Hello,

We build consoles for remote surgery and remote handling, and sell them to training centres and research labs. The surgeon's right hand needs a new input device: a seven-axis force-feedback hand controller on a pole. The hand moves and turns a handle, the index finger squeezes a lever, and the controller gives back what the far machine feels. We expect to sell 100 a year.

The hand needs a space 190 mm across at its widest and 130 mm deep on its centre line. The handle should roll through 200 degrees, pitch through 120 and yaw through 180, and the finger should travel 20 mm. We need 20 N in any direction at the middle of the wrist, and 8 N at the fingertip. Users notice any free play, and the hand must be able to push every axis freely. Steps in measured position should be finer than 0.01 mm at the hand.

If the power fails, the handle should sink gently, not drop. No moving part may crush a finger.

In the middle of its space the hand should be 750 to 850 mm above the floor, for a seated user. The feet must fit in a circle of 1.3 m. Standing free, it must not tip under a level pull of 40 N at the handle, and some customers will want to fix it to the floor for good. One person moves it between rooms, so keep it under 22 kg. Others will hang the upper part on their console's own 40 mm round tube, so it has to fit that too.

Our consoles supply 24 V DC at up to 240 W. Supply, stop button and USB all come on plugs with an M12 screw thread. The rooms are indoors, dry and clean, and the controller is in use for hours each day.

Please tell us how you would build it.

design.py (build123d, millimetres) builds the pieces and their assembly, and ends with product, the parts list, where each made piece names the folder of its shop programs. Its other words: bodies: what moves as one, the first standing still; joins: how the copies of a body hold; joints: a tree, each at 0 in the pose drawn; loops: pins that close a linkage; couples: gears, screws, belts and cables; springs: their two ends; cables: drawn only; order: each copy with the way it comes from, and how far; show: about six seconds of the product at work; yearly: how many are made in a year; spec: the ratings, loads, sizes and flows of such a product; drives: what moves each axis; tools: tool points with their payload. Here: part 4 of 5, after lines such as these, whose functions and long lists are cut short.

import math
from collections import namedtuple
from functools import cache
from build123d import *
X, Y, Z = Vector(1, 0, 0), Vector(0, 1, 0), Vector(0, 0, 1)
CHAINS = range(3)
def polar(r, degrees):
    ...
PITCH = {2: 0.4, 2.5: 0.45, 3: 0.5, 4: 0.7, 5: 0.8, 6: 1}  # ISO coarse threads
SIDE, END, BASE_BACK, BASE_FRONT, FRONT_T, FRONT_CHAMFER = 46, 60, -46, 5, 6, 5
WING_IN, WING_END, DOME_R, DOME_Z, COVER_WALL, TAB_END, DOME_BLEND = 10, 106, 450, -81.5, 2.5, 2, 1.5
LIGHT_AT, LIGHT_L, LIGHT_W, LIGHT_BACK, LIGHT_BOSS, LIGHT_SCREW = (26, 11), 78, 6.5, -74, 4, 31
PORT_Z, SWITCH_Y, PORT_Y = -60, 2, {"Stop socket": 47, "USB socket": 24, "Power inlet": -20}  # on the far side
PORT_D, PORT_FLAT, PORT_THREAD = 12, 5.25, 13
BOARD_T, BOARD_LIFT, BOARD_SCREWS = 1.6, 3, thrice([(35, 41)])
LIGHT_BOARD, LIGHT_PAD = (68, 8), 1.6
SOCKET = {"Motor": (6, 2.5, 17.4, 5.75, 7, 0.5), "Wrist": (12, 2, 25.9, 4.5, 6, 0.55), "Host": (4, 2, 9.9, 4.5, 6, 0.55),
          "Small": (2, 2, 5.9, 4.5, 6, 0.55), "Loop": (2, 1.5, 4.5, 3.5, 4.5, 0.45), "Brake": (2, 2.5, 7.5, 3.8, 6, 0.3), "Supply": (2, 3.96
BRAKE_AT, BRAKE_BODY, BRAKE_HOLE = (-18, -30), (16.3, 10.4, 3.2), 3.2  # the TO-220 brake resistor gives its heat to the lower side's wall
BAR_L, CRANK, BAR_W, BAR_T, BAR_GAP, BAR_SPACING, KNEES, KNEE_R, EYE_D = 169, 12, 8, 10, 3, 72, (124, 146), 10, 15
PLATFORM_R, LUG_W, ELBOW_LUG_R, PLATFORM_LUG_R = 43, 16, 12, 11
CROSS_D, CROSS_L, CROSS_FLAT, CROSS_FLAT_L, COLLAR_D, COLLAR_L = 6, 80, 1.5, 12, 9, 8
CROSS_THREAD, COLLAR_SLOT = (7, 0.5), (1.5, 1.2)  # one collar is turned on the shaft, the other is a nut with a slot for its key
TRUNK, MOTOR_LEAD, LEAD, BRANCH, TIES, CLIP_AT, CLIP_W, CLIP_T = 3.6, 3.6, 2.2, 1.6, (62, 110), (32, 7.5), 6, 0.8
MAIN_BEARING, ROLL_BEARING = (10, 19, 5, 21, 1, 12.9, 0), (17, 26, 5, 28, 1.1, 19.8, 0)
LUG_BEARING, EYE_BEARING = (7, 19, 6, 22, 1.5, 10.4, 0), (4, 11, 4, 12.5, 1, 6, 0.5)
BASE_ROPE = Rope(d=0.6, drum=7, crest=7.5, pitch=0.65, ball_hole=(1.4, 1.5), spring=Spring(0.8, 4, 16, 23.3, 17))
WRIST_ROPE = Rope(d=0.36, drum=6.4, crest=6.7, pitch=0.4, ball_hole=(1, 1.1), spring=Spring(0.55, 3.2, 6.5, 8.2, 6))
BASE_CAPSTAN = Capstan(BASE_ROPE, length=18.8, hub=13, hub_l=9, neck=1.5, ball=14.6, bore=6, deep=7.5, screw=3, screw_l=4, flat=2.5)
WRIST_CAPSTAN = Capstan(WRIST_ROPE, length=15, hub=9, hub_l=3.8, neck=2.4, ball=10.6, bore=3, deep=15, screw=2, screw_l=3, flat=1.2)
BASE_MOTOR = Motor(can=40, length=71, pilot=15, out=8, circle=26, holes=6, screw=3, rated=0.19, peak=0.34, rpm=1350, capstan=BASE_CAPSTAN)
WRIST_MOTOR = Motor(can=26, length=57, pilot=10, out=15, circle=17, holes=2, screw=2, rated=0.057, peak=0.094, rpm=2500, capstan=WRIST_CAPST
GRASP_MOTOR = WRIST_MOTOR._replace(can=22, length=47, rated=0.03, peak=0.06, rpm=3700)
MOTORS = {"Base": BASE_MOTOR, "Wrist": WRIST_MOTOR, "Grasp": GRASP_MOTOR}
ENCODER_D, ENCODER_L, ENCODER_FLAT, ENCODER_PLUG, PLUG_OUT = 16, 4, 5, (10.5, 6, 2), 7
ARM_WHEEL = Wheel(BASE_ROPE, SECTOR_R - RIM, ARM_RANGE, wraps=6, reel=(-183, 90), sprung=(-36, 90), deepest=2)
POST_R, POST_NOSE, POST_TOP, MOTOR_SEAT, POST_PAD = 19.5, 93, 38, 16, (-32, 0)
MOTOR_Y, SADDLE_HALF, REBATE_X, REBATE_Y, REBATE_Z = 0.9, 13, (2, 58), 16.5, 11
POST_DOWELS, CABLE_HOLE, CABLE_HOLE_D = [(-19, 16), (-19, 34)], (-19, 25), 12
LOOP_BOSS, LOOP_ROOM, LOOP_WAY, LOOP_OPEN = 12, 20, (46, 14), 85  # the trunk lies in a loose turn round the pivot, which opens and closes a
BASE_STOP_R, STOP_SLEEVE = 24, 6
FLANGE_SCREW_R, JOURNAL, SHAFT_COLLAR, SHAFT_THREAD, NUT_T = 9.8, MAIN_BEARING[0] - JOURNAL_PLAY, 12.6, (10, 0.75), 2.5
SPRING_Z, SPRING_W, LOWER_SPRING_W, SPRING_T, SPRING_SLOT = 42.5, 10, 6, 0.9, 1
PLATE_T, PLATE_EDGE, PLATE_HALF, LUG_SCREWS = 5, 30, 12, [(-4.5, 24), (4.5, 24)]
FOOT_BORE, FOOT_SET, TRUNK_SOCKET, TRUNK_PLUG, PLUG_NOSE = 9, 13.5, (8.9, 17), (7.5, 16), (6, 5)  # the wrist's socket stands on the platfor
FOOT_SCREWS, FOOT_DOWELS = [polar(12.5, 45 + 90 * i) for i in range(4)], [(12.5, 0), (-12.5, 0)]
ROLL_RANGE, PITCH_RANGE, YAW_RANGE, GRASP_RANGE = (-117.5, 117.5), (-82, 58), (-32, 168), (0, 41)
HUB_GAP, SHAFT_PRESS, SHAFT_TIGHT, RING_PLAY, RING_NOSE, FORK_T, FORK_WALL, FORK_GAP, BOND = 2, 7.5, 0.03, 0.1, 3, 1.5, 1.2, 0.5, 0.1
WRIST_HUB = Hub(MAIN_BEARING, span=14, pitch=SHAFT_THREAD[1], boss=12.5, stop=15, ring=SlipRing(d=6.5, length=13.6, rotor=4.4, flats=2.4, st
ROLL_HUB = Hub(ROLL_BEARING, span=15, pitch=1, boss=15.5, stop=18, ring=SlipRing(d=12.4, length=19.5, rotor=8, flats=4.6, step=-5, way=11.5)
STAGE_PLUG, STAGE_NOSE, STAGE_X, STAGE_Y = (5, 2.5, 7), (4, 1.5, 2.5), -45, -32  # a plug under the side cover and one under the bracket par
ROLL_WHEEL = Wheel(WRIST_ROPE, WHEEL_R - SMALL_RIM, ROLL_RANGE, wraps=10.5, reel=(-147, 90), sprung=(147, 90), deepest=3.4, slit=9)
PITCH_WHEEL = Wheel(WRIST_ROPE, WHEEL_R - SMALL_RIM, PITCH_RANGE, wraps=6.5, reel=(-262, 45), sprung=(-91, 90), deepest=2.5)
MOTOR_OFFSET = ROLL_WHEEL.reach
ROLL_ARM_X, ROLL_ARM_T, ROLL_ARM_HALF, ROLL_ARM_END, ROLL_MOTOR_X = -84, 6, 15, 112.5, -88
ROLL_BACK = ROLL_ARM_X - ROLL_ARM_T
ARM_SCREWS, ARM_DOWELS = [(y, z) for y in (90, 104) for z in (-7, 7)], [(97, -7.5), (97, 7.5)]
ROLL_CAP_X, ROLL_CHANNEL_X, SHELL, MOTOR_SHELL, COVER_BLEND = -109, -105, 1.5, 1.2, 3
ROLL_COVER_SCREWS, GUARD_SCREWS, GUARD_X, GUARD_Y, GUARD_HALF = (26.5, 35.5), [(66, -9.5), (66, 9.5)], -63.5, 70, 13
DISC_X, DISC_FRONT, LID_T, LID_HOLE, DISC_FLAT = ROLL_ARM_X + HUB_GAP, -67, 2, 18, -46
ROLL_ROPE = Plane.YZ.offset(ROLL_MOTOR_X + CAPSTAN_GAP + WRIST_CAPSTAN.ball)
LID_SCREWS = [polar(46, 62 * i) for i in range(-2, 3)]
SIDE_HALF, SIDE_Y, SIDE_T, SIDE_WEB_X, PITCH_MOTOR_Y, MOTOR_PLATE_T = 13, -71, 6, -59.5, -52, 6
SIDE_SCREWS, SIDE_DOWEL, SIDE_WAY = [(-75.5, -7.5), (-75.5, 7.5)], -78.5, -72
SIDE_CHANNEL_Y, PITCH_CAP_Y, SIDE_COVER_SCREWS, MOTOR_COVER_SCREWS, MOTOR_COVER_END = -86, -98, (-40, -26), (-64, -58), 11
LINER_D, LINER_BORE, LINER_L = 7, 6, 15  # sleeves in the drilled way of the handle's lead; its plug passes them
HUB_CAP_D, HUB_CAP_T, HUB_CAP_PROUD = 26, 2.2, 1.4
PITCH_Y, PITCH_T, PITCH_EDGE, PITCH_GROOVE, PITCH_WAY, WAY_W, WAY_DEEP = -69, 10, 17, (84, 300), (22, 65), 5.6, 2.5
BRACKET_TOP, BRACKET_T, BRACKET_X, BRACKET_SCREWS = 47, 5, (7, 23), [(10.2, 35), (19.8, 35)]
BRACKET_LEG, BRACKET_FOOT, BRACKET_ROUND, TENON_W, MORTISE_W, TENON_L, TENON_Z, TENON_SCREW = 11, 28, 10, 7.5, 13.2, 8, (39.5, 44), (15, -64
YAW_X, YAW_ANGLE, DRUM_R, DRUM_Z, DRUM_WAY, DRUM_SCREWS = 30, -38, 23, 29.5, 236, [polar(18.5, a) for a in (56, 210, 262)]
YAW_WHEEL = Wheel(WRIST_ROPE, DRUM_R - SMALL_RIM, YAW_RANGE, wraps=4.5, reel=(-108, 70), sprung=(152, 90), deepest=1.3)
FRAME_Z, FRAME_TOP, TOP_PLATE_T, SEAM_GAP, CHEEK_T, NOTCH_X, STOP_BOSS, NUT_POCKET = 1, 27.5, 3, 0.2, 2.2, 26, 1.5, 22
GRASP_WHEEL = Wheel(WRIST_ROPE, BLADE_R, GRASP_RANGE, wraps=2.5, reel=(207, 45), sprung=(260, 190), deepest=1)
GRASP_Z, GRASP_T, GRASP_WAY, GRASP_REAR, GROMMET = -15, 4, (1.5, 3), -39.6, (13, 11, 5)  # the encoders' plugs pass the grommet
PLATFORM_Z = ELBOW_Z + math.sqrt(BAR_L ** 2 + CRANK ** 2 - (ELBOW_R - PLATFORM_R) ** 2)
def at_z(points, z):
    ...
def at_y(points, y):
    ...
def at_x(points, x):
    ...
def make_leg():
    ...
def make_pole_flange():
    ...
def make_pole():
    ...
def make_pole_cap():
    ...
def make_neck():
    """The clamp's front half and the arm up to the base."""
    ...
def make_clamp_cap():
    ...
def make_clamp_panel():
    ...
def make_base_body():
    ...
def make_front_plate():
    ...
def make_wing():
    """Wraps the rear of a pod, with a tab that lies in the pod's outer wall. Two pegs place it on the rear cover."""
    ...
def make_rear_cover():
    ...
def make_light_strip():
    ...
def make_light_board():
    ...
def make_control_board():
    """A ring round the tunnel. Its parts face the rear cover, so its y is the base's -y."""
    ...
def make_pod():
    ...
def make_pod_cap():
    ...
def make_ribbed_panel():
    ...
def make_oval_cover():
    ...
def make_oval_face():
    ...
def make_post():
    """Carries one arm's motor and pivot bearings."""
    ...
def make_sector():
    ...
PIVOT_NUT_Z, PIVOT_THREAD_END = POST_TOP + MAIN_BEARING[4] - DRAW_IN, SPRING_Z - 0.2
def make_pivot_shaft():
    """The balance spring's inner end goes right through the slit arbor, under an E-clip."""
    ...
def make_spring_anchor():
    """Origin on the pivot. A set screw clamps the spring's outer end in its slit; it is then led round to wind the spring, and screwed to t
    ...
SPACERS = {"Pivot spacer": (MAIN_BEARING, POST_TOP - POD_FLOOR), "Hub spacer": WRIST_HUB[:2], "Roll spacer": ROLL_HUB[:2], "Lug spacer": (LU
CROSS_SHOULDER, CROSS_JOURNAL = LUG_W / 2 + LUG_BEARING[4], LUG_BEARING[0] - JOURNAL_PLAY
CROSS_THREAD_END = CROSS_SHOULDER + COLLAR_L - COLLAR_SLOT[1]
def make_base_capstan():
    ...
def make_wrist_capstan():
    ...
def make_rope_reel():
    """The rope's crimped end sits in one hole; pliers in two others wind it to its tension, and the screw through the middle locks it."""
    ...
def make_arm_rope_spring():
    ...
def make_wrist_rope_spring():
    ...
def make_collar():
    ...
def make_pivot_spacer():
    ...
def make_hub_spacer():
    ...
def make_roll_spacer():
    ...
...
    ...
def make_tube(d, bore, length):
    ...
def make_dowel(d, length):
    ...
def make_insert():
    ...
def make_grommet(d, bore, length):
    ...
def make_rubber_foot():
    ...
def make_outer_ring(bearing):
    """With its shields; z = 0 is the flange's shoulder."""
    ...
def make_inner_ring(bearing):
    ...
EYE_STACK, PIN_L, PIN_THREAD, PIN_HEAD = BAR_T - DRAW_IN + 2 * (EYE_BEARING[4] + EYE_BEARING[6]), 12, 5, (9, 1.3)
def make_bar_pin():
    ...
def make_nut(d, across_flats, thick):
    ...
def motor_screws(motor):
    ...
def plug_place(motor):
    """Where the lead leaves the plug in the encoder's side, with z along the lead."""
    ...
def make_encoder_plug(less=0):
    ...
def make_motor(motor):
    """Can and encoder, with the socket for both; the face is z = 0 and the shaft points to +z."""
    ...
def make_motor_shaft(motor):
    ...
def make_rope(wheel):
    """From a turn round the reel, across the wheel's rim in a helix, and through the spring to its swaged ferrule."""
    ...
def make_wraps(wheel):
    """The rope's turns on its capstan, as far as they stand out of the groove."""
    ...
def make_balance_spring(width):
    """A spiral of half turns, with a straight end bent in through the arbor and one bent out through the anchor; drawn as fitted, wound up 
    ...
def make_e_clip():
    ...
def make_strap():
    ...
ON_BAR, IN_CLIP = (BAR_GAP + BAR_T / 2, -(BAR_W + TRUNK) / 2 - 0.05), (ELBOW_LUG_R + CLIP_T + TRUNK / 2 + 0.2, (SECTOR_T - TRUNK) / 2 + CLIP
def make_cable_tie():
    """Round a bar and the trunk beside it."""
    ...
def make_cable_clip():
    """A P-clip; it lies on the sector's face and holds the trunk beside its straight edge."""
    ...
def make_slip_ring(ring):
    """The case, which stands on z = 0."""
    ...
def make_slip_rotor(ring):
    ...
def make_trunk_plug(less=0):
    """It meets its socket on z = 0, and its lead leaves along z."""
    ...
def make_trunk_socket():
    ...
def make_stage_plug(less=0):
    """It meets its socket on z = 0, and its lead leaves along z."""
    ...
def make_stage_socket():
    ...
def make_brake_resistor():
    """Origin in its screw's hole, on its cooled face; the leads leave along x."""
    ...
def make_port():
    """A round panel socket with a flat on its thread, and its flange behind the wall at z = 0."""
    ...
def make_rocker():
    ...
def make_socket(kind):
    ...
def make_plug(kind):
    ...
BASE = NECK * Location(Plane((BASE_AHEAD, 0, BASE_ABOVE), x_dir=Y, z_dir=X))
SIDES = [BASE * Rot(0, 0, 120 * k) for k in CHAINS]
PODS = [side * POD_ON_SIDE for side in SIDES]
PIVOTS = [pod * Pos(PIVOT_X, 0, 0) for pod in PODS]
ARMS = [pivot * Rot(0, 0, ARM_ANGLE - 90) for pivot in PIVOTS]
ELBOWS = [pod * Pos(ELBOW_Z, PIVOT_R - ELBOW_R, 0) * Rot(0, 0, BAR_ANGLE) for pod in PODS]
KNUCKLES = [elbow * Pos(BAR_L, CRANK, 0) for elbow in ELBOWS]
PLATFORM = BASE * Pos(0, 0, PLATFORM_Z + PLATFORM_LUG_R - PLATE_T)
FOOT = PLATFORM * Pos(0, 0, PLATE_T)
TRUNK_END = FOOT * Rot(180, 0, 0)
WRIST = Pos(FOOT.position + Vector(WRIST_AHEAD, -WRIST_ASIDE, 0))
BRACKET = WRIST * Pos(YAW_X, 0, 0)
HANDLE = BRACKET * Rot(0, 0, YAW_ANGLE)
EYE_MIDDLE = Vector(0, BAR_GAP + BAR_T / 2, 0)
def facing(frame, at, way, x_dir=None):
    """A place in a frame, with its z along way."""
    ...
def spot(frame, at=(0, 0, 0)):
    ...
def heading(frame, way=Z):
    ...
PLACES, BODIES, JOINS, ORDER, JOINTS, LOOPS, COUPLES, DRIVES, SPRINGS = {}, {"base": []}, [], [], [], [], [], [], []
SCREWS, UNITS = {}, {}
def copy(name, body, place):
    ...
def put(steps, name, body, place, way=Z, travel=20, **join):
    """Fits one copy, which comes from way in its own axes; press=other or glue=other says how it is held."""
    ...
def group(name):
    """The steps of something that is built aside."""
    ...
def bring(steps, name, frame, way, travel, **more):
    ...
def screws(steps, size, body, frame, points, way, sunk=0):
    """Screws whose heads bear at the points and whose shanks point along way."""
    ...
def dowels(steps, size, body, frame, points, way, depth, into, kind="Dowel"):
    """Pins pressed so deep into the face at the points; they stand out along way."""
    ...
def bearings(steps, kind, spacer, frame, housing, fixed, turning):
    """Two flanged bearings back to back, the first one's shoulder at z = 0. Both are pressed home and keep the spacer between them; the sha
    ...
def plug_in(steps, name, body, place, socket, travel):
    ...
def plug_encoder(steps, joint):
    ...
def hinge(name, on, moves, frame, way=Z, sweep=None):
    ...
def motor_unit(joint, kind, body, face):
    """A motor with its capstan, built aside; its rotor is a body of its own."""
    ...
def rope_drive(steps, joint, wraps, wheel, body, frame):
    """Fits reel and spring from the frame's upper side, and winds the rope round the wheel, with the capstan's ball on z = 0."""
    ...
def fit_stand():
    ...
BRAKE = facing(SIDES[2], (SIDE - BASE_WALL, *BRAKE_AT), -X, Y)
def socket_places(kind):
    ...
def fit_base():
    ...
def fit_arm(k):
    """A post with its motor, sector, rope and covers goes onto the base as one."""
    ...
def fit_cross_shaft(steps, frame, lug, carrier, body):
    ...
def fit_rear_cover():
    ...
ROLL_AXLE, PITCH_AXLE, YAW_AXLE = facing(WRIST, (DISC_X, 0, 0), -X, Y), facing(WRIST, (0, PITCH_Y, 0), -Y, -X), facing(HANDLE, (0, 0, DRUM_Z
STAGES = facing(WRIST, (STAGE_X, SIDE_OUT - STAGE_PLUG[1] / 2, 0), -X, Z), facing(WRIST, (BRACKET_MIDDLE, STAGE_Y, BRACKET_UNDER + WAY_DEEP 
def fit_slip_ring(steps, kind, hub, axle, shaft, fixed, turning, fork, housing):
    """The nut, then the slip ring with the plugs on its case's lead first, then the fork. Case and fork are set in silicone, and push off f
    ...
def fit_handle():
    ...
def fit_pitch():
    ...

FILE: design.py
def fit_roll():
    face = facing(WRIST, (ROLL_MOTOR_X, MOTOR_OFFSET, 0), X, -Z)
    motor_unit("roll", "Wrist", "platform", face)
    steps = group("roll disc")
    disc = put(steps, "Roll disc", "roll", WRIST)
    shaft = put(steps, "Roll shaft", "roll", ROLL_AXLE, travel=10, press=disc)
    dowels(steps, "3x10", "roll", WRIST, [(SIDE_DOWEL, DISC_FLAT, 0)], -Y, 6, disc)
    steps = group("wrist")
    arm = put(steps, "Roll arm", "platform", WRIST)
    dowels(steps, "3x10", "platform", WRIST, [(ROLL_ARM_X, ROLL_HUB.stop, 0)], X, 5.5, arm, "Hard pin")
    bearings(steps, "Roll", "Roll", ROLL_AXLE * Pos(0, 0, HUB_GAP), arm, "platform", "roll")
    bring(steps, "roll motor", WRIST, -X, 25)
    screws(steps, "ISO10642 M2x8", "platform", face, at_z(motor_screws(WRIST_MOTOR), ROLL_ARM_X - ROLL_MOTOR_X), -Z)
    bring(steps, "roll disc", WRIST, X, 30)
    fit_slip_ring(steps, "Roll", ROLL_HUB, ROLL_AXLE, shaft, "platform", "roll", "Roll fork", arm)
    plug_encoder(steps, "roll")
    rope_drive(steps, "roll", "Wrist", ROLL_WHEEL, "roll", WRIST * ROLL_ROPE.location)
    put(steps, "Disc lid", "roll", WRIST * Location(Plane.YZ.offset(DISC_FRONT - LID_T)))  # over the slip ring's lead in the disc's groove
    screws(steps, "ISO10642 M2x6", "roll", WRIST, at_x(LID_SCREWS, DISC_FRONT), -X)
    put(steps, "Capstan guard", "platform", WRIST, X, 30)
    screws(steps, "TAPPING 2.2x13", "platform", WRIST, at_x(GUARD_SCREWS, ROLL_BACK), X)
    cover = put(steps, "Roll cover", "platform", WRIST, -X, 60)
    screws(steps, "ISO7380 M2.5x6", "platform", WRIST, [(ROLL_BACK - 3, y, -ROLL_ARM_HALF) for y in ROLL_COVER_SCREWS], Z)
    put(steps, "Hub cap", "platform", facing(WRIST, (ROLL_CAP_X + HUB_CAP_T - HUB_CAP_PROUD, 0, 0), -X), glue=cover)
    bring(steps, "side arm", WRIST, -Y, 60)
    screws(steps, "ISO4762 M4x20", "roll", WRIST, at_y(SIDE_SCREWS, SIDE_OUT + 19), Y)
    plug_encoder(steps, "pitch")
    put(steps, "Motor cover", "roll", WRIST, X, 35)
    screws(steps, "ISO7380 M2.5x6", "roll", WRIST, [(x, PITCH_MOTOR_Y - 3, -MOTOR_COVER_R) for x in MOTOR_COVER_SCREWS], Z)
    plug_in(steps, "Stage plug", "roll", STAGES[0], "Stage socket-2", 6)
    cover = put(steps, "Side cover", "roll", WRIST, -Y, 25)
    screws(steps, "ISO7380 M2.5x6", "roll", WRIST, [(x, SIDE_OUT - 2.8, -SIDE_HALF) for x in SIDE_COVER_SCREWS], Z)
    put(steps, "Hub cap", "roll", facing(WRIST, (0, PITCH_CAP_Y + HUB_CAP_T - HUB_CAP_PROUD, 0), -Y), glue=cover)
    bring(steps, "handle", WRIST, Y, 20)
    screws(steps, "ISO10642 M4x16", "pitch", WRIST, at_y(BRACKET_SCREWS, PITCH_Y), Y)
    screws(steps, "ISO10642 M3x8", "pitch", WRIST, at_z([TENON_SCREW], BRACKET_TOP), -Z)
    plug_in(steps, "Stage plug", "pitch", STAGES[1], "Stage socket-1", 4)
    hinge("roll", "platform", "roll", WRIST, X, ROLL_RANGE)


def fit_platform():
    lugs = [side * Pos(0, PLATFORM_R, PLATFORM_Z) for side in SIDES]
    for k in CHAINS:
        steps = group(f"lug {k + 1}")
        fit_cross_shaft(steps, KNUCKLES[k], put(steps, "Platform lug", "platform", lugs[k]), "platform", f"knuckle {k + 1}")
    steps = group("foot")
    foot = put(steps, "Wrist foot", "platform", FOOT)
    dowels(steps, "3x10", "platform", FOOT, at_z(FOOT_DOWELS, 0), -Z, 6, foot)
    dowels(steps, "3x10", "platform", WRIST, at_x(ARM_DOWELS, ROLL_BACK), X, 6, foot)
    steps = group("platform")
    put(steps, "Platform", "platform", PLATFORM)
    for k in CHAINS:
        bring(steps, f"lug {k + 1}", lugs[k], Y, 20)
        screws(steps, "ISO10642 M3x12", "platform", PLATFORM * Rot(0, 0, 120 * k), at_z(LUG_SCREWS, PLATE_T), -Z)
    bring(steps, "foot", FOOT, Z, 10)
    screws(steps, "ISO10642 M3x10", "platform", PLATFORM, at_z(FOOT_SCREWS, 0), Z)


def fit_bars():
    """Each pair of bars makes a parallelogram between the elbow's cross shaft and the platform's knuckle."""
    eyes = []
    for k in CHAINS:
        elbow, knuckle = f"elbow {k + 1}", f"knuckle {k + 1}"
        hinge(elbow, f"arm {k + 1}", elbow, ELBOWS[k])
        for side, letter in ((-1, "a"), (1, "b")):
            bar, near, far = f"bar {k + 1}{letter}", ELBOWS[k] * Pos(0, 0, side * BAR_SPACING / 2), KNUCKLES[k] * Pos(0, 0, side * BAR_SPACING / 2)
            steps = group(bar)
            made = put(steps, "Bar", bar, near)
            for frame, shaft in ((near, elbow), (far, knuckle)):
                bearings(steps, "Eye", "Eye", facing(frame, (0, BAR_GAP, 0), Y), made, bar, shaft)
            bring(ORDER, bar, near, Z * side, 25)
            put(ORDER, "Shoulder screw", elbow, facing(near, (0, CROSS_FLAT + EYE_STACK, 0), Y))
            hinge(bar, elbow, bar, near * Pos(EYE_MIDDLE), Y)
            eyes.append((bar, knuckle, far))
    bring(ORDER, "platform", PLATFORM, Z, 30)
    for bar, knuckle, far in eyes:
        put(ORDER, "Shoulder screw", knuckle, facing(far, (0, CROSS_FLAT + EYE_STACK, 0), Y))
        if bar.endswith("a"):
            hinge(knuckle, bar, knuckle, far * Pos(EYE_MIDDLE), Y)
        else:
            LOOPS.append({"between": [bar, knuckle], "at": spot(far, EYE_MIDDLE), "axis": heading(far, Y)})
    hinge("platform", "knuckle 1", "platform", KNUCKLES[0])
    for k in CHAINS[1:]:  # each of the lug's two bearings closes the chain
        LOOPS.extend({"between": ["platform", f"knuckle {k + 1}"], "at": spot(KNUCKLES[k], Z * side * LUG_W / 2), "axis": heading(KNUCKLES[k])} for side in (-1, 1))
    socket = put(ORDER, "Trunk socket", "platform", TRUNK_END, -Z, 40)  # on the wrist's tail, as the wrist is brought up
    screws(ORDER, "ISO4026 M3x4", "platform", FOOT, [(0, -TRUNK_SOCKET[0] / 2 - 4, FOOT_SET)], Y, 4)
    bring(ORDER, "wrist", WRIST, X, 70)
    screws(ORDER, "ISO10642 M3x12", "platform", WRIST, at_x(ARM_SCREWS, ROLL_ARM_X), -X)
    plug_in(ORDER, "Trunk plug", "platform", TRUNK_END, socket, 15)
    for x in TIES:
        ORDER.append({"put": [copy("Cable tie", "bar 3b", ELBOWS[2] * Pos(x, 0, BAR_SPACING / 2))], "in_place": "tied"})
        JOINS.append([BODIES["bar 3b"][-1], "Bar-6", "tie"])


# Every lead comes with its plugs on. Each wrist stage has its own slip ring with its leads, and is plugged to the next, so any stage comes off alone
fit_handle()
fit_pitch()
fit_roll()
fit_platform()
fit_stand()
fit_base()
for chain in CHAINS:
    fit_arm(chain)
fit_bars()
fit_rear_cover()

if __name__ == "__main__":
    assembly = Compound(children=[
        *[place * make_leg() for place in PLACES["Leg"]],  # Leg
        *[place * make_pole_flange() for place in PLACES["Pole flange"]],  # Pole flange
        *[place * make_pole() for place in PLACES["Pole"]],  # Pole
        *[place * make_pole_cap() for place in PLACES["Pole cap"]],  # Pole cap
        *[place * make_neck() for place in PLACES["Neck"]],  # Neck
        *[place * make_clamp_cap() for place in PLACES["Clamp cap"]],  # Clamp cap
        *[place * make_clamp_panel() for place in PLACES["Clamp panel"]],  # Clamp panel
        *[place * make_base_body() for place in PLACES["Base body"]],  # Base body
        *[place * make_front_plate() for place in PLACES["Front plate"]],  # Front plate
        *[place * make_rear_cover() for place in PLACES["Rear cover"]],  # Rear cover
        *[place * make_wing() for place in PLACES["Wing"]],  # Wing
        *[place * make_light_strip() for place in PLACES["Light strip"]],  # Light strip
        *[place * make_light_board() for place in PLACES["Light board"]],  # Light board
        *[place * make_control_board() for place in PLACES["Control board"]],  # Control board
        *[place * make_post() for place in PLACES["Post"]],  # Post
        *[place * make_pod() for place in PLACES["Pod"]],  # Pod
        *[place * make_pod_cap() for place in PLACES["Pod cap"]],  # Pod cap
        *[place * make_ribbed_panel() for place in PLACES["Ribbed panel"]],  # Ribbed panel
        *[place * make_oval_cover() for place in PLACES["Oval cover"]],  # Oval cover
        *[place * make_oval_face() for place in PLACES["Oval face"]],  # Oval face
        *[place * make_sector() for place in PLACES["Sector"]],  # Sector
        *[place * make_pivot_shaft() for place in PLACES["Pivot shaft"]],  # Pivot shaft
        *[place * make_spring_anchor() for place in PLACES["Spring anchor"]],  # Spring anchor
        *[place * make_base_capstan() for place in PLACES["Base capstan"]],  # Base capstan
        *[place * make_wrist_capstan() for place in PLACES["Wrist capstan"]],  # Wrist capstan
        *[place * make_cross_shaft() for place in PLACES["Cross shaft"]],  # Cross shaft
        *[place * make_collar() for place in PLACES["Collar"]],  # Collar
        *[place * make_bar() for place in PLACES["Bar"]],  # Bar
        *[place * make_pivot_spacer() for place in PLACES["Pivot spacer"]],  # Pivot spacer
        *[place * make_hub_spacer() for place in PLACES["Hub spacer"]],  # Hub spacer
        *[place * make_roll_spacer() for place in PLACES["Roll spacer"]],  # Roll spacer
        *[place * make_lug_spacer() for place in PLACES["Lug spacer"]],  # Lug spacer
        *[place * make_eye_spacer() for place in PLACES["Eye spacer"]],  # Eye spacer
        *[place * make_platform_lug() for place in PLACES["Platform lug"]],  # Platform lug
        *[place * make_platform() for place in PLACES["Platform"]],  # Platform
        *[place * make_wrist_foot() for place in PLACES["Wrist foot"]],  # Wrist foot
        *[place * make_wrist_shaft() for place in PLACES["Wrist shaft"]],  # Wrist shaft
        *[place * make_roll_shaft() for place in PLACES["Roll shaft"]],  # Roll shaft
        *[place * make_roll_fork() for place in PLACES["Roll fork"]],  # Roll fork
        *[place * make_pitch_fork() for place in PLACES["Pitch fork"]],  # Pitch fork
        *[place * make_yaw_fork() for place in PLACES["Yaw fork"]],  # Yaw fork
        *[place * make_roll_arm() for place in PLACES["Roll arm"]],  # Roll arm
        *[place * make_roll_cover() for place in PLACES["Roll cover"]],  # Roll cover
        *[place * make_capstan_guard() for place in PLACES["Capstan guard"]],  # Capstan guard
        *[place * make_hub_cap() for place in PLACES["Hub cap"]],  # Hub cap
        *[place * make_roll_disc() for place in PLACES["Roll disc"]],  # Roll disc
        *[place * make_disc_lid() for place in PLACES["Disc lid"]],  # Disc lid
        *[place * make_side_arm() for place in PLACES["Side arm"]],  # Side arm
        *[place * make_side_cover() for place in PLACES["Side cover"]],  # Side cover
        *[place * make_motor_cover() for place in PLACES["Motor cover"]],  # Motor cover
        *[place * make_pitch_sector() for place in PLACES["Pitch sector"]],  # Pitch sector
        *[place * make_handle_bracket() for place in PLACES["Handle bracket"]],  # Handle bracket
        *[place * make_yaw_drum() for place in PLACES["Yaw drum"]],  # Yaw drum
        *[place * make_handle_frame() for place in PLACES["Handle frame"]],  # Handle frame
        *[place * make_handle_head() for place in PLACES["Handle head"]],  # Handle head
        *[place * make_head_cover() for place in PLACES["Head cover"]],  # Head cover
        *[place * make_head_cap() for place in PLACES["Head cap"]],  # Head cap
        *[place * make_front_grip() for place in PLACES["Front grip"]],  # Front grip
        *[place * make_rear_grip() for place in PLACES["Rear grip"]],  # Rear grip
        *[place * make_grasp_bracket() for place in PLACES["Grasp bracket"]],  # Grasp bracket
        *[place * make_finger_lever() for place in PLACES["Finger lever"]],  # Finger lever
        *[place * make_finger_paddle() for place in PLACES["Finger paddle"]],  # Finger paddle
        *[place * make_rope_reel() for place in PLACES["Rope reel"]],  # Rope reel
        *[place * make_arm_rope_spring() for place in PLACES["Arm rope spring"]],  # Arm rope spring
        *[place * make_wrist_rope_spring() for place in PLACES["Wrist rope spring"]],  # Wrist rope spring
        *[place * make_motor(BASE_MOTOR) for place in PLACES["Base motor"]],  # Base motor
        *[place * make_motor_shaft(BASE_MOTOR) for place in PLACES["Base motor rotor"]],  # Base motor rotor
        *[place * make_motor(WRIST_MOTOR) for place in PLACES["Wrist motor"]],  # Wrist motor
        *[place * make_motor_shaft(WRIST_MOTOR) for place in PLACES["Wrist motor rotor"]],  # Wrist motor rotor
        *[place * make_motor(GRASP_MOTOR) for place in PLACES["Grasp motor"]],  # Grasp motor
        *[place * make_motor_shaft(GRASP_MOTOR) for place in PLACES["Grasp motor rotor"]],  # Grasp motor rotor
        *[place * make_encoder_plug() for place in PLACES["Encoder plug"]],  # Encoder plug
        *[place * make_slip_ring(ROLL_HUB.ring) for place in PLACES["Roll slip ring"]],  # Roll slip ring
        *[place * make_slip_rotor(ROLL_HUB.ring) for place in PLACES["Roll slip ring rotor"]],  # Roll slip ring rotor
        *[place * make_slip_ring(WRIST_HUB.ring) for place in PLACES["Wrist slip ring"]],  # Wrist slip ring
        *[place * make_slip_rotor(WRIST_HUB.ring) for place in PLACES["Wrist slip ring rotor"]],  # Wrist slip ring rotor
        *[place * make_trunk_socket() for place in PLACES["Trunk socket"]],  # Trunk socket
        *[place * make_trunk_plug() for place in PLACES["Trunk plug"]],  # Trunk plug
        *[place * make_stage_socket() for place in PLACES["Stage socket"]],  # Stage socket
        *[place * make_stage_plug() for place in PLACES["Stage plug"]],  # Stage plug
        *[place * make_outer_ring(MAIN_BEARING) for place in PLACES["Main bearing outer ring"]],  # Main bearing outer ring
        *[place * make_inner_ring(MAIN_BEARING) for place in PLACES["Main bearing inner ring"]],  # Main bearing inner ring
        *[place * make_outer_ring(ROLL_BEARING) for place in PLACES["Roll bearing outer ring"]],  # Roll bearing outer ring
        *[place * make_inner_ring(ROLL_BEARING) for place in PLACES["Roll bearing inner ring"]],  # Roll bearing inner ring
        *[place * make_outer_ring(LUG_BEARING) for place in PLACES["Lug bearing outer ring"]],  # Lug bearing outer ring
        *[place * make_inner_ring(LUG_BEARING) for place in PLACES["Lug bearing inner ring"]],  # Lug bearing inner ring
        *[place * make_outer_ring(EYE_BEARING) for place in PLACES["Eye bearing outer ring"]],  # Eye bearing outer ring
        *[place * make_inner_ring(EYE_BEARING) for place in PLACES["Eye bearing inner ring"]],  # Eye bearing inner ring
        *[place * make_rope(ARM_WHEEL) for place in PLACES["Arm rope"]],  # Arm rope
        *[place * make_wraps(ARM_WHEEL) for place in PLACES["Base rope wraps"]],  # Base rope wraps
        *[place * make_rope(ROLL_WHEEL) for place in PLACES["Roll rope"]],  # Roll rope
        *[place * make_rope(PITCH_WHEEL) for place in PLACES["Pitch rope"]],  # Pitch rope
        *[place * make_rope(YAW_WHEEL) for place in PLACES["Yaw rope"]],  # Yaw rope
        *[place * make_rope(GRASP_WHEEL) for place in PLACES["Grasp rope"]],  # Grasp rope
        *[place * make_wraps(ROLL_WHEEL) for place in PLACES["Wrist rope wraps"]],  # Wrist rope wraps
        *[place * make_wraps(PITCH_WHEEL) for place in PLACES["Pitch rope wraps"]],  # Pitch rope wraps
        *[place * make_wraps(YAW_WHEEL) for place in PLACES["Yaw rope wraps"]],  # Yaw rope wraps
        *[place * make_wraps(GRASP_WHEEL) for place in PLACES["Grasp rope wraps"]],  # Grasp rope wraps
        *[place * make_screw("ISO10642 M6x25") for place in PLACES["Countersunk screw M6x25"]],  # Countersunk screw M6x25
        *[place * make_screw("ISO4762 M5x20") for place in PLACES["Cap screw M5x20"]],  # Cap screw M5x20
        *[place * make_screw("ISO10642 M4x14") for place in PLACES["Countersunk screw M4x14"]],  # Countersunk screw M4x14
        *[place * make_screw("ISO4762 M3x10") for place in PLACES["Cap screw M3x10"]],  # Cap screw M3x10
        *[place * make_screw("ISO4026 M3x4") for place in PLACES["Set screw M3x4"]],  # Set screw M3x4
        *[place * make_screw("ISO10642 M2.5x6") for place in PLACES["Countersunk screw M2.5x6"]],  # Countersunk screw M2.5x6
        *[place * make_screw("ISO10642 M3x14") for place in PLACES["Countersunk screw M3x14"]],  # Countersunk screw M3x14
        *[place * make_screw("ISO4762 M3x12") for place in PLACES["Cap screw M3x12"]],  # Cap screw M3x12
        *[place * make_screw("ISO4762 M3x20") for place in PLACES["Cap screw M3x20"]],  # Cap screw M3x20
        *[place * make_screw("ISO4762 M4x20") for place in PLACES["Cap screw M4x20"]],  # Cap screw M4x20
        *[place * make_screw("TAPPING 2.2x6.5") for place in PLACES["Tapping screw 2.2x6.5"]],  # Tapping screw 2.2x6.5
        *[place * make_screw("ISO10642 M3x8") for place in PLACES["Countersunk screw M3x8"]],  # Countersunk screw M3x8
        *[place * make_screw("ISO4026 M2x3") for place in PLACES["Set screw M2x3"]],  # Set screw M2x3
        *[place * make_screw("ISO10642 M2x8") for place in PLACES["Countersunk screw M2x8"]],  # Countersunk screw M2x8
        *[place * make_screw("ISO7380 M2.5x6") for place in PLACES["Button screw M2.5x6"]],  # Button screw M2.5x6
        *[place * make_screw("ISO10642 M3x6") for place in PLACES["Countersunk screw M3x6"]],  # Countersunk screw M3x6
        *[place * make_screw("ISO4762 M3x25") for place in PLACES["Cap screw M3x25"]],  # Cap screw M3x25
        *[place * make_screw("ISO4762 M3x30") for place in PLACES["Cap screw M3x30"]],  # Cap screw M3x30
        *[place * make_screw("ISO4762 M2x8") for place in PLACES["Cap screw M2x8"]],  # Cap screw M2x8
        *[place * make_screw("ISO10642 M2x6") for place in PLACES["Countersunk screw M2x6"]],  # Countersunk screw M2x6
        *[place * make_screw("TAPPING 2.2x13") for place in PLACES["Tapping screw 2.2x13"]],  # Tapping screw 2.2x13
        *[place * make_screw("ISO10642 M4x16") for place in PLACES["Countersunk screw M4x16"]],  # Countersunk screw M4x16
        *[place * make_screw("ISO10642 M3x12") for place in PLACES["Countersunk screw M3x12"]],  # Countersunk screw M3x12
        *[place * make_screw("ISO10642 M3x10") for place in PLACES["Countersunk screw M3x10"]],  # Countersunk screw M3x10
        *[place * make_dowel(3, 10) for place in PLACES["Dowel 3x10"]],  # Dowel 3x10
        *[place * make_dowel(3, 8) for place in PLACES["Hard pin 3x8"]],  # Hard pin 3x8
        *[place * make_dowel(3, 10) for place in PLACES["Hard pin 3x10"]],  # Hard pin 3x10
        *[place * make_dowel(4, 16) for place in PLACES["Hard pin 4x16"]],  # Hard pin 4x16
        *[place * make_bar_pin() for place in PLACES["Shoulder screw"]],  # Shoulder screw
        *[place * make_nut(SHAFT_THREAD[0], 13, NUT_T) for place in PLACES["Shaft nut"]],  # Shaft nut
        *[place * make_nut(ROLL_BEARING[0], 20, NUT_T) for place in PLACES["Roll nut"]],  # Roll nut
        *[place * make_nut(3, 5.5, 2.4) for place in PLACES["Nut M3"]],  # Nut M3
        *[place * make_e_clip() for place in PLACES["E-clip"]],  # E-clip
        *[place * make_nut(PORT_D, 15, NUT_T) for place in PLACES["Port nut"]],  # Port nut
        *[place * make_port() for place in PLACES["Power inlet"]],  # Power inlet
        *[place * make_port() for place in PLACES["USB socket"]],  # USB socket
        *[place * make_port() for place in PLACES["Stop socket"]],  # Stop socket
        *[place * make_socket("Motor") for place in PLACES["Motor socket"]],  # Motor socket
        *[place * make_plug("Motor") for place in PLACES["Motor plug"]],  # Motor plug
        *[place * make_socket("Wrist") for place in PLACES["Wrist socket"]],  # Wrist socket
        *[place * make_plug("Wrist") for place in PLACES["Wrist plug"]],  # Wrist plug
        *[place * make_socket("Host") for place in PLACES["Host socket"]],  # Host socket
        *[place * make_plug("Host") for place in PLACES["Host plug"]],  # Host plug
        *[place * make_socket("Small") for place in PLACES["Small socket"]],  # Small socket
        *[place * make_plug("Small") for place in PLACES["Small plug"]],  # Small plug
        *[place * make_socket("Loop") for place in PLACES["Loop socket"]],  # Loop socket
        *[place * make_plug("Loop") for place in PLACES["Loop plug"]],  # Loop plug
        *[place * make_socket("Brake") for place in PLACES["Brake socket"]],  # Brake socket
        *[place * make_plug("Brake") for place in PLACES["Brake plug"]],  # Brake plug
        *[place * make_socket("Supply") for place in PLACES["Supply socket"]],  # Supply socket
        *[place * make_plug("Supply") for place in PLACES["Supply plug"]],  # Supply plug
        *[place * make_rocker() for place in PLACES["Power switch"]],  # Power switch
        *[place * make_brake_resistor() for place in PLACES["Brake resistor"]],  # Brake resistor
        *[place * make_insert() for place in PLACES["Insert"]],  # Insert
        *[place * make_rubber_foot() for place in PLACES["Rubber foot"]],  # Rubber foot
        *[place * make_tube(6, 3.2, BOARD_LIFT) for place in PLACES["Board spacer"]],  # Board spacer
        *[place * make_grommet(*GROMMET) for place in PLACES["Grommet"]],  # Grommet
        *[place * make_tube(LINER_D + 0.02, LINER_BORE, LINER_L) for place in PLACES["Liner"]],  # Liner
        *[place * make_tube(STOP_SLEEVE, 4, 6) for place in PLACES["Stop sleeve"]],  # Stop sleeve
        *[place * make_balance_spring(SPRING_W) for place in PLACES["Balance spring"]],  # Balance spring
        *[place * make_balance_spring(LOWER_SPRING_W) for place in PLACES["Lower balance spring"]],  # Lower balance spring
        *[place * make_strap() for place in PLACES["Finger strap"]],  # Finger strap
        *[place * make_cable_tie() for place in PLACES["Cable tie"]],  # Cable tie
        *[place * make_cable_clip() for place in PLACES["Cable clip"]],  # Cable clip
    ])


# ---------------------------------------------------------------- product
def made(name, material, finish):
    return {name: {"folder": name.lower().replace(" ", "_"), "material": material, "finish": finish}}


def thread(male, d, pitch, start, end):
    return {"male": male, "d": d, "pitch": pitch, "from": list(start), "to": list(end)}


def motor_pieces(kind, rating, grams):
    motor = MOTORS[kind]
    name = f"coreless DC motor {motor.can} x {motor.length}, {rating}, with 14-bit absolute RS-485 encoder and thermistor"
    taps = [thread(False, motor.screw, PITCH[motor.screw], (*at, 0), (*at, -2.5 * motor.screw)) for at in motor_screws(motor)]
    return {f"{kind} motor": {"bought": name, "finish": "blackened steel", "material": "steel", "grams": grams[0], "threads": taps},
            f"{kind} motor rotor": {"bought": name, "finish": "stainless steel", "material": "steel", "grams": grams[1]}}


def bearing_pieces(kind, name, grams):
    return {f"{kind} bearing {ring} ring": {"bought": name, "finish": "stainless steel", "material": "bearing steel", "grams": g} for ring, g in zip(("outer", "inner"), grams)}


def slip_ring_pieces(kind, ring, amps, grams):
    sold_as = f"capsule slip ring {ring.d} x {ring.length}, 12 ways of {amps} A, gold on gold, with leads"
    return {f"{kind} slip ring{part}": {"bought": sold_as, "finish": "black plastic", "material": "PBT-GF30", "grams": g} for part, g in zip(("", " rotor"), grams)}


def rope_pieces(rope, strands, grams):
    sold_as = f"tungsten wire rope {strands}, {rope.d} mm, with swaged balls and ferrule"
    return {name: {"bought": sold_as, "finish": "steel", "material": "tungsten", "grams": g, "flexible": True} for name, g in grams.items()}


AL, HARD_AL, STAINLESS, FREE_STAINLESS, HARD_STAINLESS = "aluminium 6061-T6", "aluminium 7075-T6", "stainless steel 304", "stainless steel 303", "stainless steel 420"
WHITE, GREY, MID, DARK, BLUE, BRIGHT = "#dcdedd paint", "#96999a paint", "#7a7d7e paint", "#55585a paint", "#1c2740 paint", "aluminium"
PLUGS = {"Motor": "JST XH 6-pin", "Wrist": "JST PH 12-pin", "Host": "JST PH 4-pin", "Small": "JST PH 2-pin", "Loop": "JST ZH 2-pin", "Brake": "JST EH 2-pin", "Supply": "JST VH 2-pin"}
PORTS = {"Power inlet": "M12 panel power inlet 24 V 12 A", "USB socket": "M12 panel USB-C socket", "Stop socket": "M12 panel socket for the stop button 24 V 2 A"}
PIECES = {
    **made("Leg", "mild steel S235", DARK), **made("Pole flange", STAINLESS, "stainless steel"), **made("Pole", STAINLESS, "stainless steel"), **made("Pole cap", FREE_STAINLESS, "stainless steel"),
    **made("Neck", AL, MID), **made("Clamp cap", AL, MID), **made("Clamp panel", "acrylic", "#1c2740 plastic"),
    **made("Base body", AL, DARK), **made("Front plate", AL, DARK), **made("Rear cover", "PA12", DARK), **made("Wing", "PA12", DARK), **made("Light strip", "resin", "#f6f8f2 plastic"),
    **made("Light board", "FR4", "white plastic"), **made("Control board", "FR4", "green plastic"),
    **made("Post", AL, BRIGHT), **made("Pod", "PA12", WHITE), **made("Pod cap", "PA12", GREY), **made("Ribbed panel", "PA12", BLUE), **made("Oval cover", "PA12", WHITE), **made("Oval face", "PA12", GREY),
    **made("Sector", HARD_AL, BRIGHT), **made("Pivot shaft", HARD_STAINLESS, "stainless steel"), **made("Base capstan", HARD_AL, BRIGHT), **made("Wrist capstan", HARD_AL, BRIGHT),
    **made("Cross shaft", HARD_STAINLESS, "stainless steel"), **made("Collar", FREE_STAINLESS, "stainless steel"), **made("Bar", HARD_AL, BRIGHT),
    **{name: piece for kind in SPACERS for name, piece in made(kind, HARD_AL, BRIGHT).items()},
    **made("Platform lug", HARD_AL, BRIGHT), **made("Platform", HARD_AL, BRIGHT), **made("Wrist foot", AL, BRIGHT), **made("Wrist shaft", HARD_STAINLESS, "stainless steel"),
    **made("Roll arm", HARD_AL, BRIGHT), **made("Roll cover", "PA12", WHITE), **made("Capstan guard", "PA12", WHITE), **made("Hub cap", "PA12", BLUE), **made("Roll disc", HARD_AL, BRIGHT), **made("Disc lid", "aluminium 5052-H32", BRIGHT),
    **made("Side arm", AL, BRIGHT), **made("Side cover", "PA12", WHITE), **made("Motor cover", "PA12", WHITE), **made("Pitch sector", HARD_AL, BRIGHT), **made("Handle bracket", HARD_AL, BRIGHT),
    **made("Handle frame", AL, BRIGHT), **made("Handle head", "PA12", GREY), **made("Head cap", "PA12", BLUE), **made("Front grip", "PA12", WHITE), **made("Rear grip", "PA12", WHITE),
    **made("Yaw drum", HARD_AL, BRIGHT), **made("Arm rope spring", "spring steel", "blackened steel"), **made("Wrist rope spring", "spring steel", "blackened steel"),
    **made("Grasp bracket", AL, BRIGHT), **made("Finger lever", AL, BRIGHT), **made("Finger paddle", "PA12", WHITE), **made("Rope reel", FREE_STAINLESS, "stainless steel"),
    **made("Spring anchor", HARD_AL, BRIGHT), **made("Roll shaft", HARD_STAINLESS, "stainless steel"), **made("Head cover", "PA12", GREY),
    **made("Roll fork", "PA12", "white plastic"), **made("Pitch fork", "PA12", "white plastic"), **made("Yaw fork", "PA12", "white plastic"),
    **motor_pieces("Base", "24 V 38 W, 0.19 N m at 1.6 A", (462, 18)), **motor_pieces("Wrist", "24 V 20 W, 57 mN m at 0.85 A", (166, 4)), **motor_pieces("Grasp", "24 V 16 W, 30 mN m at 0.68 A", (92, 3)),
    **bearing_pieces("Main", "flanged ball bearing F6800ZZ 10x19x5", (4.3, 1.8)), **bearing_pieces("Roll", "flanged ball bearing F6803ZZ 17x26x5, C0 1.5 kN", (5.7, 3.2)),
    **bearing_pieces("Lug", "full-complement flanged ball bearing F607ZZ 7x19x6, C0 1.65 kN", (6.8, 2.2)),
    **bearing_pieces("Eye", "flanged ball bearing F694ZZ with extended inner ring 4x11x4", (1.4, 0.6)),
    **slip_ring_pieces("Roll", ROLL_HUB.ring, 2, (5, 3)), **slip_ring_pieces("Wrist", WRIST_HUB.ring, 1, (1.5, 1)),
    **rope_pieces(BASE_ROPE, "19x37", {"Arm rope": 1.2, "Base rope wraps": 0.5}),

    **rope_pieces(WRIST_ROPE, "19x19", {"Roll rope": 0.55, "Pitch rope": 0.4, "Yaw rope": 0.35, "Grasp rope": 0.3, "Wrist rope wraps": 0.25, "Pitch rope wraps": 0.15, "Yaw rope wraps": 0.1, "Grasp rope wraps": 0.06}),
    **{name: {"bought": size, "finish": "zinc steel"} for name, size in SCREWS.items()},  # machine screws are class 10.9, and set in threadlocker in metal
    "Dowel 3x10": {"bought": "ISO2338 3x10"}, "Nut M3": {"bought": "ISO4032 M3", "finish": "zinc steel"}, "E-clip": {"bought": "DIN6799 6"},
    **{f"Hard pin {size}": {"bought": f"hardened dowel pin {size}, to ISO 8734", "finish": "steel", "material": "bearing steel", "grams": g} for size, g in (("3x8", 0.4), ("3x10", 0.6), ("4x16", 1.6))},
    "Shoulder screw": {"bought": "low-head shoulder screw 4 x 12, M3, class 12.9, with nylon patch", "finish": "nickel", "material": "alloy steel", "grams": 2, "threads": [thread(True, 3, PITCH[3], (0, 0, -PIN_L), (0, 0, -PIN_L - PIN_THREAD))]},
    "Shaft nut": {"bought": "thin lock nut M10x0.75 with nylon patch, 13 across flats", "finish": "stainless steel", "material": "stainless steel", "grams": 1.4, "threads": [thread(False, *SHAFT_THREAD, (0, 0, 0), (0, 0, NUT_T))]},
    "Roll nut": {"bought": "thin lock nut M17x1 with nylon patch, 20 across flats", "finish": "stainless steel", "material": "stainless steel", "grams": 2.4, "threads": [thread(False, ROLL_BEARING[0], ROLL_HUB.pitch, (0, 0, 0), (0, 0, NUT_T))]},
    "Port nut": {"bought": "thin nut M12x1, 15 across flats", "finish": "nickel", "material": "brass", "grams": 1.7, "threads": [thread(False, PORT_D, 1, (0, 0, 0), (0, 0, NUT_T))]},
    **{name: {"bought": sold_as, "finish": "nickel", "material": "brass", "grams": 9, "threads": [thread(True, PORT_D, 1, (0, 0, 0), (0, 0, PORT_THREAD))]} for name, sold_as in PORTS.items()},
    **{f"{kind} {part}": {"bought": f"{series} {part}", "finish": "white plastic", "material": "PA6", "grams": 0.1 if kind == "Loop" else 0.5} for kind, series in PLUGS.items() for part in ("socket", "plug")},
    "Encoder plug": {"bought": "keyed 6-pin plug, 1.5 mm pitch, 3 A", "finish": "black plastic", "material": "PA6", "grams": 0.2},
    **{f"Trunk {part}": {"bought": f"keyed round push-pull 12-pin {part}, 1.5 A", "finish": "nickel", "material": "brass", "grams": 4} for part in ("socket", "plug")},
    **{f"Stage {part}": {"bought": f"keyed two-row nano 12-pin {part}, 0.64 mm pitch, 1 A", "finish": "black plastic", "material": "PA6", "grams": 0.2} for part in ("socket", "plug")},
    "Brake resistor": {"bought": "TO-220 power resistor 15 ohm 30 W", "finish": "black plastic", "material": "ceramic", "grams": 1.5},
    "Power switch": {"bought": "SWITCH rocker"}, "Insert": {"bought": "INSERT M3x4"}, "Rubber foot": {"bought": "FOOT 20x4"},
    "Board spacer": {"bought": "nylon spacer 6 x 3.2 x 3", "finish": "white plastic", "material": "PA6", "grams": 0.1},
    # The grommet and the liners are drawn as they sit squeezed in their holes
    "Grommet": {"bought": "rubber grommet 11 x 13 x 5", "finish": "grey rubber", "material": "rubber", "grams": 0.3},
    "Liner": {"bought": "silicone cable bush 7 x 6 x 15", "finish": "grey rubber", "material": "silicone", "grams": 0.1},
    "Stop sleeve": {"bought": "polyurethane tube 6 x 4, 6 long", "finish": "black rubber", "material": "rubber", "grams": 0.2},
    "Balance spring": {"bought": "spiral torsion spring 10 x 0.9, 4.8 N mm a degree, fitted at 1.11 N m", "finish": "blackened steel", "material": "spring steel", "grams": 35, "flexible": True},
    "Lower balance spring": {"bought": "spiral torsion spring 6 x 0.9, 2.9 N mm a degree, fitted at 0.62 N m", "finish": "blackened steel", "material": "spring steel", "grams": 21, "flexible": True},
    "Finger strap": {"bought": "hook-and-loop strap 10 wide", "finish": "black fabric", "material": "fabric", "grams": 1, "flexible": True},
    "Cable clip": {"bought": "nylon P-clip for a cable of 3.6, 6 wide", "finish": "white plastic", "material": "PA6", "grams": 0.2},
    "Cable tie": {"bought": "cable tie 2.5 x 100", "finish": "white plastic", "material": "PA6", "grams": 0.2, "flexible": True},
}
PIECES["Pivot shaft"]["threads"] = [thread(True, *SHAFT_THREAD, (0, 0, POST_TOP), (0, 0, PIVOT_THREAD_END))]
PIECES["Cross shaft"]["threads"] = [thread(True, *CROSS_THREAD, (0, 0, CROSS_SHOULDER - 1), (0, 0, CROSS_THREAD_END))]
PIECES["Collar"]["threads"] = [thread(False, *CROSS_THREAD, (0, 0, 0), (0, 0, COLLAR_L))]
for kind, hub in (("Wrist", WRIST_HUB), ("Roll", ROLL_HUB)):
    PIECES[f"{kind} shaft"]["threads"] = [thread(True, hub.bearing[0], hub.pitch, (0, 0, hub.nut - 0.5), (0, 0, hub.end))]
for kind, c in (("Base", BASE_CAPSTAN), ("Wrist", WRIST_CAPSTAN)):  # the rope's groove
    PIECES[f"{kind} capstan"]["threads"] = [thread(True, c.rope.crest, c.rope.pitch, (0, 0, c.hub_l + c.neck), (0, 0, c.length))]


def run(body, frame, *points):
    """Part of a cable's way: (place, heading) for each point."""
    return [(body, frame, Vector(at), Vector(way).normalized()) for at, way in points]


def cable(d, finish, way):
    return {"d": d, "finish": finish, "through": [[body, spot(frame, at), heading(frame, along)] for body, frame, at, along in way]}


def from_plug(kind, i):
    return run("base", socket_places(kind)[i], ((0, 0, SOCKET[kind][4] + 2), Z))


def into(way):
    return [(body, frame, at, -along) for body, frame, at, along in way[::-1]]


def into_encoder(joint):
    motor, body, face, *_ = UNITS[joint]
    return run(body, face * plug_place(motor), ((0, 0, 0), -Z))


HOLE_X, HOLE_Z = CABLE_HOLE
BY_POST, UNDER_MOTOR, ROUND_MOTOR, IN_BRACKET = REBATE_Y + TRUNK / 2 + 0.4, (REBATE_Z + MOTOR_SEAT) / 2, (WRIST_MOTOR.can + LEAD) / 2 + 0.15, BRACKET_UNDER + WAY_DEEP / 2
BEND, LOOP_R, LOOP_HEIGHTS = 3 * LEAD + 0.1, (LOOP_BOSS + LOOP_ROOM) / 2, (UNDER_MOTOR, UNDER_MOTOR, UNDER_MOTOR, 12.5, 11, 10, 8.5)
UP_SECTOR, IN_SECTOR = Vector(at_y([polar(1, PITCH_WAY[1])], 0)[0]), Y * (PITCH_IN - WAY_DEEP / 2 + 0.3)


def motor_lead(k):
    z = HOLE_Z - 2.5 * (k == 2)  # the far pod's hole is shared with the trunk
    return cable(MOTOR_LEAD, "black rubber", from_plug("Motor", k) + run(
        "base", PODS[k], ((-42, 58.5, z + 6), (0, -2, -1)), ((HOLE_X - 12, 47, z), X), ((HOLE_X, 35, z), -Y), ((HOLE_X, 9, z), -Y), ((HOLE_X, -3, z + 12), Z), ((HOLE_X, -3, 50), Z),
        ((2, MOTOR_Y, MOTOR_SEAT + BASE_MOTOR.length + ENCODER_L / 2), X)) + into_encoder(f"arm {k + 1}"))


def from_case(body, hub, axle, aside=(0, 0)):
    return run(body, axle, ((*aside, hub.ring.step), -Z))


def from_rotor(body, hub, axle, aside=0):
    return run(body, axle, ((aside, 0, hub.ring.step + hub.ring.length + RING_NOSE), Z))


def from_stage(body, i, side):
    """Out of a stage's plug (1) or its socket (-1)."""
    return run(body, STAGES[i], (Z * side * STAGE_PLUG[2], Z * side))


# The trunk only bends: its turn round the pivot goes from a radius of 14.2 to 18.3, and it has loops of 113 for the elbow and 126 for the knuckle, whose ends are 104 and 111 apart at most
TRUNK_WAY = [
    *from_plug("Wrist", 0),
    *run("base", PODS[2], ((-33, 87, 30), -X), ((-48, 66, HOLE_Z + 2), -Y), ((HOLE_X - 12, 43, HOLE_Z + 2), X), *[((HOLE_X, y, HOLE_Z + 2), -Y) for y in (31, 13)], ((HOLE_X, 2, HOLE_Z + 13), Z),
         ((HOLE_X, 2, 43), Z), ((-6, 11, 58), (3, 2, 0)), ((7, BY_POST, 42), -Z), ((7, BY_POST, UNDER_MOTOR + 11), -Z), *[((x, BY_POST, UNDER_MOTOR), X) for x in (18, 60)]),
    *run("base", PIVOTS[2], *[((*polar(LOOP_R, 90 - 60 * i), z), (*polar(1, -60 * i), -0.1 * (z < UNDER_MOTOR))) for i, z in enumerate(LOOP_HEIGHTS[:4])]),
    *run("arm 3", PIVOTS[2], *[((*polar(LOOP_R, 90 - 60 * i), z), (*polar(1, -60 * i), -0.1)) for i, z in enumerate(LOOP_HEIGHTS[4:], 4)]),
    *run("arm 3", ARMS[2], ((0, LOOP_R, 5.5), (1, 0, -0.2)), *[((CLIP_AT[0] + x, *IN_CLIP), X) for x in (-18, CLIP_W / 2)]),
    *run("elbow 3", ELBOWS[2], ((13, 12, 16), (-5, -8, 1)), ((40, -4, 30), (5, 8, 0))),
    *run("bar 3b", ELBOWS[2] * Pos(0, 0, BAR_SPACING / 2), *[((x, *ON_BAR), X) for x in (TIES[0] - 3, TIES[1] + 3)]),
    *run("platform", TRUNK_END, ((48, 33, 35), (0, -5, 1)), ((34, 6, 44), (-8, -5, 2)), ((0, 0, TRUNK_PLUG[1]), -Z))]


def from_foot(side):
    return run("platform", FOOT, ((0, side * 1.2, TRUNK_SOCKET[1]), Z)) + run("platform", WRIST, *[((ROLL_BACK - 3.3, y, side * 1.2), -Y) for y in (88, 84)])


# From the trunk's socket through the roll ring, the first stage plug, the pitch ring and the second plug to the yaw ring
WRIST_WAYS = [
    from_foot(1) + run("platform", WRIST, *[((ROLL_BACK - 5.3, MOTOR_OFFSET + polar(ROUND_MOTOR, a)[0], polar(ROUND_MOTOR, a)[1]), (0, *polar(1, a + 90))) for a in (45, 90, 125)],
                       ((-99, 23, 0), (-0.3, -1, 0)), ((-103, 14.5, 0), (-0.7, -1, 0)), ((-106.2, BEND, 0), -Y)) + into(from_rotor("platform", ROLL_HUB, ROLL_AXLE)),
    from_case("roll", ROLL_HUB, ROLL_AXLE, (-2, 0)) + run("roll", WRIST, ((SIDE_WAY + 1.7, -2 - BEND, 0), -Y), *[((SIDE_WAY, y, 0), -Y) for y in (-44, -75.5)], ((SIDE_WAY + 7, -82.5, 0), X)) + into(from_stage("roll", 0, 1)),
    from_stage("roll", 0, -1) + run("roll", WRIST, ((-23, -80, 0), (4, -1, 0)), ((-15.4, -87.4, 0), (1, -2.5, 0)), ((-BEND, -94.2, 0), X)) + into(from_rotor("roll", WRIST_HUB, PITCH_AXLE)),
    from_case("pitch", WRIST_HUB, PITCH_AXLE, polar(1.4, PITCH_WAY[1])) + run(
        "pitch", WRIST, (IN_SECTOR - Y * BEND - UP_SECTOR * 1.4, Y), *[(IN_SECTOR + UP_SECTOR * r, UP_SECTOR) for r in (BEND - 1.4, 15)],
        ((BRACKET_MIDDLE - 2, -50, 30), (0.3, 1, 1)), ((BRACKET_MIDDLE, -46.3, 37), (0, 1, 6))) + into(from_stage("pitch", 1, 1)),
    from_stage("pitch", 1, -1) + run("pitch", BRACKET, *[((*polar(r, DRUM_WAY), IN_BRACKET), polar(-1, DRUM_WAY)) for r in (math.hypot(*WAY_KNEE) - 2.8, BEND)], ((0, 0, IN_BRACKET - BEND), -Z)) + into(from_case("pitch", WRIST_HUB, YAW_AXLE))]
BRANCH_WAYS = [
    from_foot(-1) + run("platform", WRIST * Pos(ROLL_MOTOR_X, MOTOR_OFFSET, 0), ((-14, ROUND_MOTOR, -1), -X), ((-32, *polar(ROUND_MOTOR + 0.4, 27)), (-1, *polar(0.5, 117))), ((5 - WRIST_MOTOR.length, *polar(ROUND_MOTOR, 57)), -X),
                        ((-WRIST_MOTOR.length - ENCODER_L / 2, *polar(ROUND_MOTOR, 26)), (-0.1, 0.1, -1))) + into_encoder("roll"),
    from_case("roll", ROLL_HUB, ROLL_AXLE, (4, 0)) + into_encoder("pitch"),
    *[from_rotor("handle", WRIST_HUB, YAW_AXLE, side * 0.9) + run("handle", YAW_AXLE, *[((3.3 + side, 0, DRUM_Z - z), Z) for z in (FRAME_Z, GRASP_Z)])
      + run("handle", HANDLE, ((GRASP_WAY[0] + 2.5 * side, 0, low), -Z)) + into_encoder(joint) for joint, side, low in (("grasp", -1, -50), ("yaw", 1, -27))]]


def round_tunnel(r, z, start, end):
    """A service loop: the wire lies round the tunnel between two angles, so that the rear cover comes 80 back with its plugs in."""
    count, sense = math.ceil(abs(end - start) / 60), math.copysign(90, end - start)
    return run("base", BASE, *[((*polar(r, a), z), polar(1, a + sense)) for a in (start + (end - start) * i / count for i in range(count + 1))])


def light_core(k, side, finish):
    """From the plug on one side to the light on the next."""
    plug = run("base", socket_places("Small")[k], ((-side, 0, SOCKET["Small"][4] + 2), Z))
    pad = run("base", SIDES[(k + 1) % 3], ((LIGHT_AT[0] + side * LIGHT_PAD, LIGHT_AT[1], LIGHT_BACK + LIGHT_BOSS + BOARD_T), -Z))
    return cable(1, finish, plug + round_tunnel(25, -50 + 0.6 * side, 120 * k - 12, 120 * k + 125) + pad)


def brake_core(side):
    plug = run("base", socket_places("Brake")[0], ((side * SOCKET["Brake"][1] / 2, 0, SOCKET["Brake"][4] + 2), Z))
    return cable(1.2, "white rubber", plug + run("base", BRAKE, ((BRAKE_BODY[0] - BRAKE_HOLE, side * 2.5, BRAKE_BODY[2] / 2), -X)))


def panel(y, z=0):
    return run("base", BASE, ((SIDE - COVER_WALL - 7, y, PORT_Z + z), -X))


def switch_tag(y):
    return run("base", BASE, ((SIDE - 17.1, SWITCH_Y + y, PORT_Z), -X))
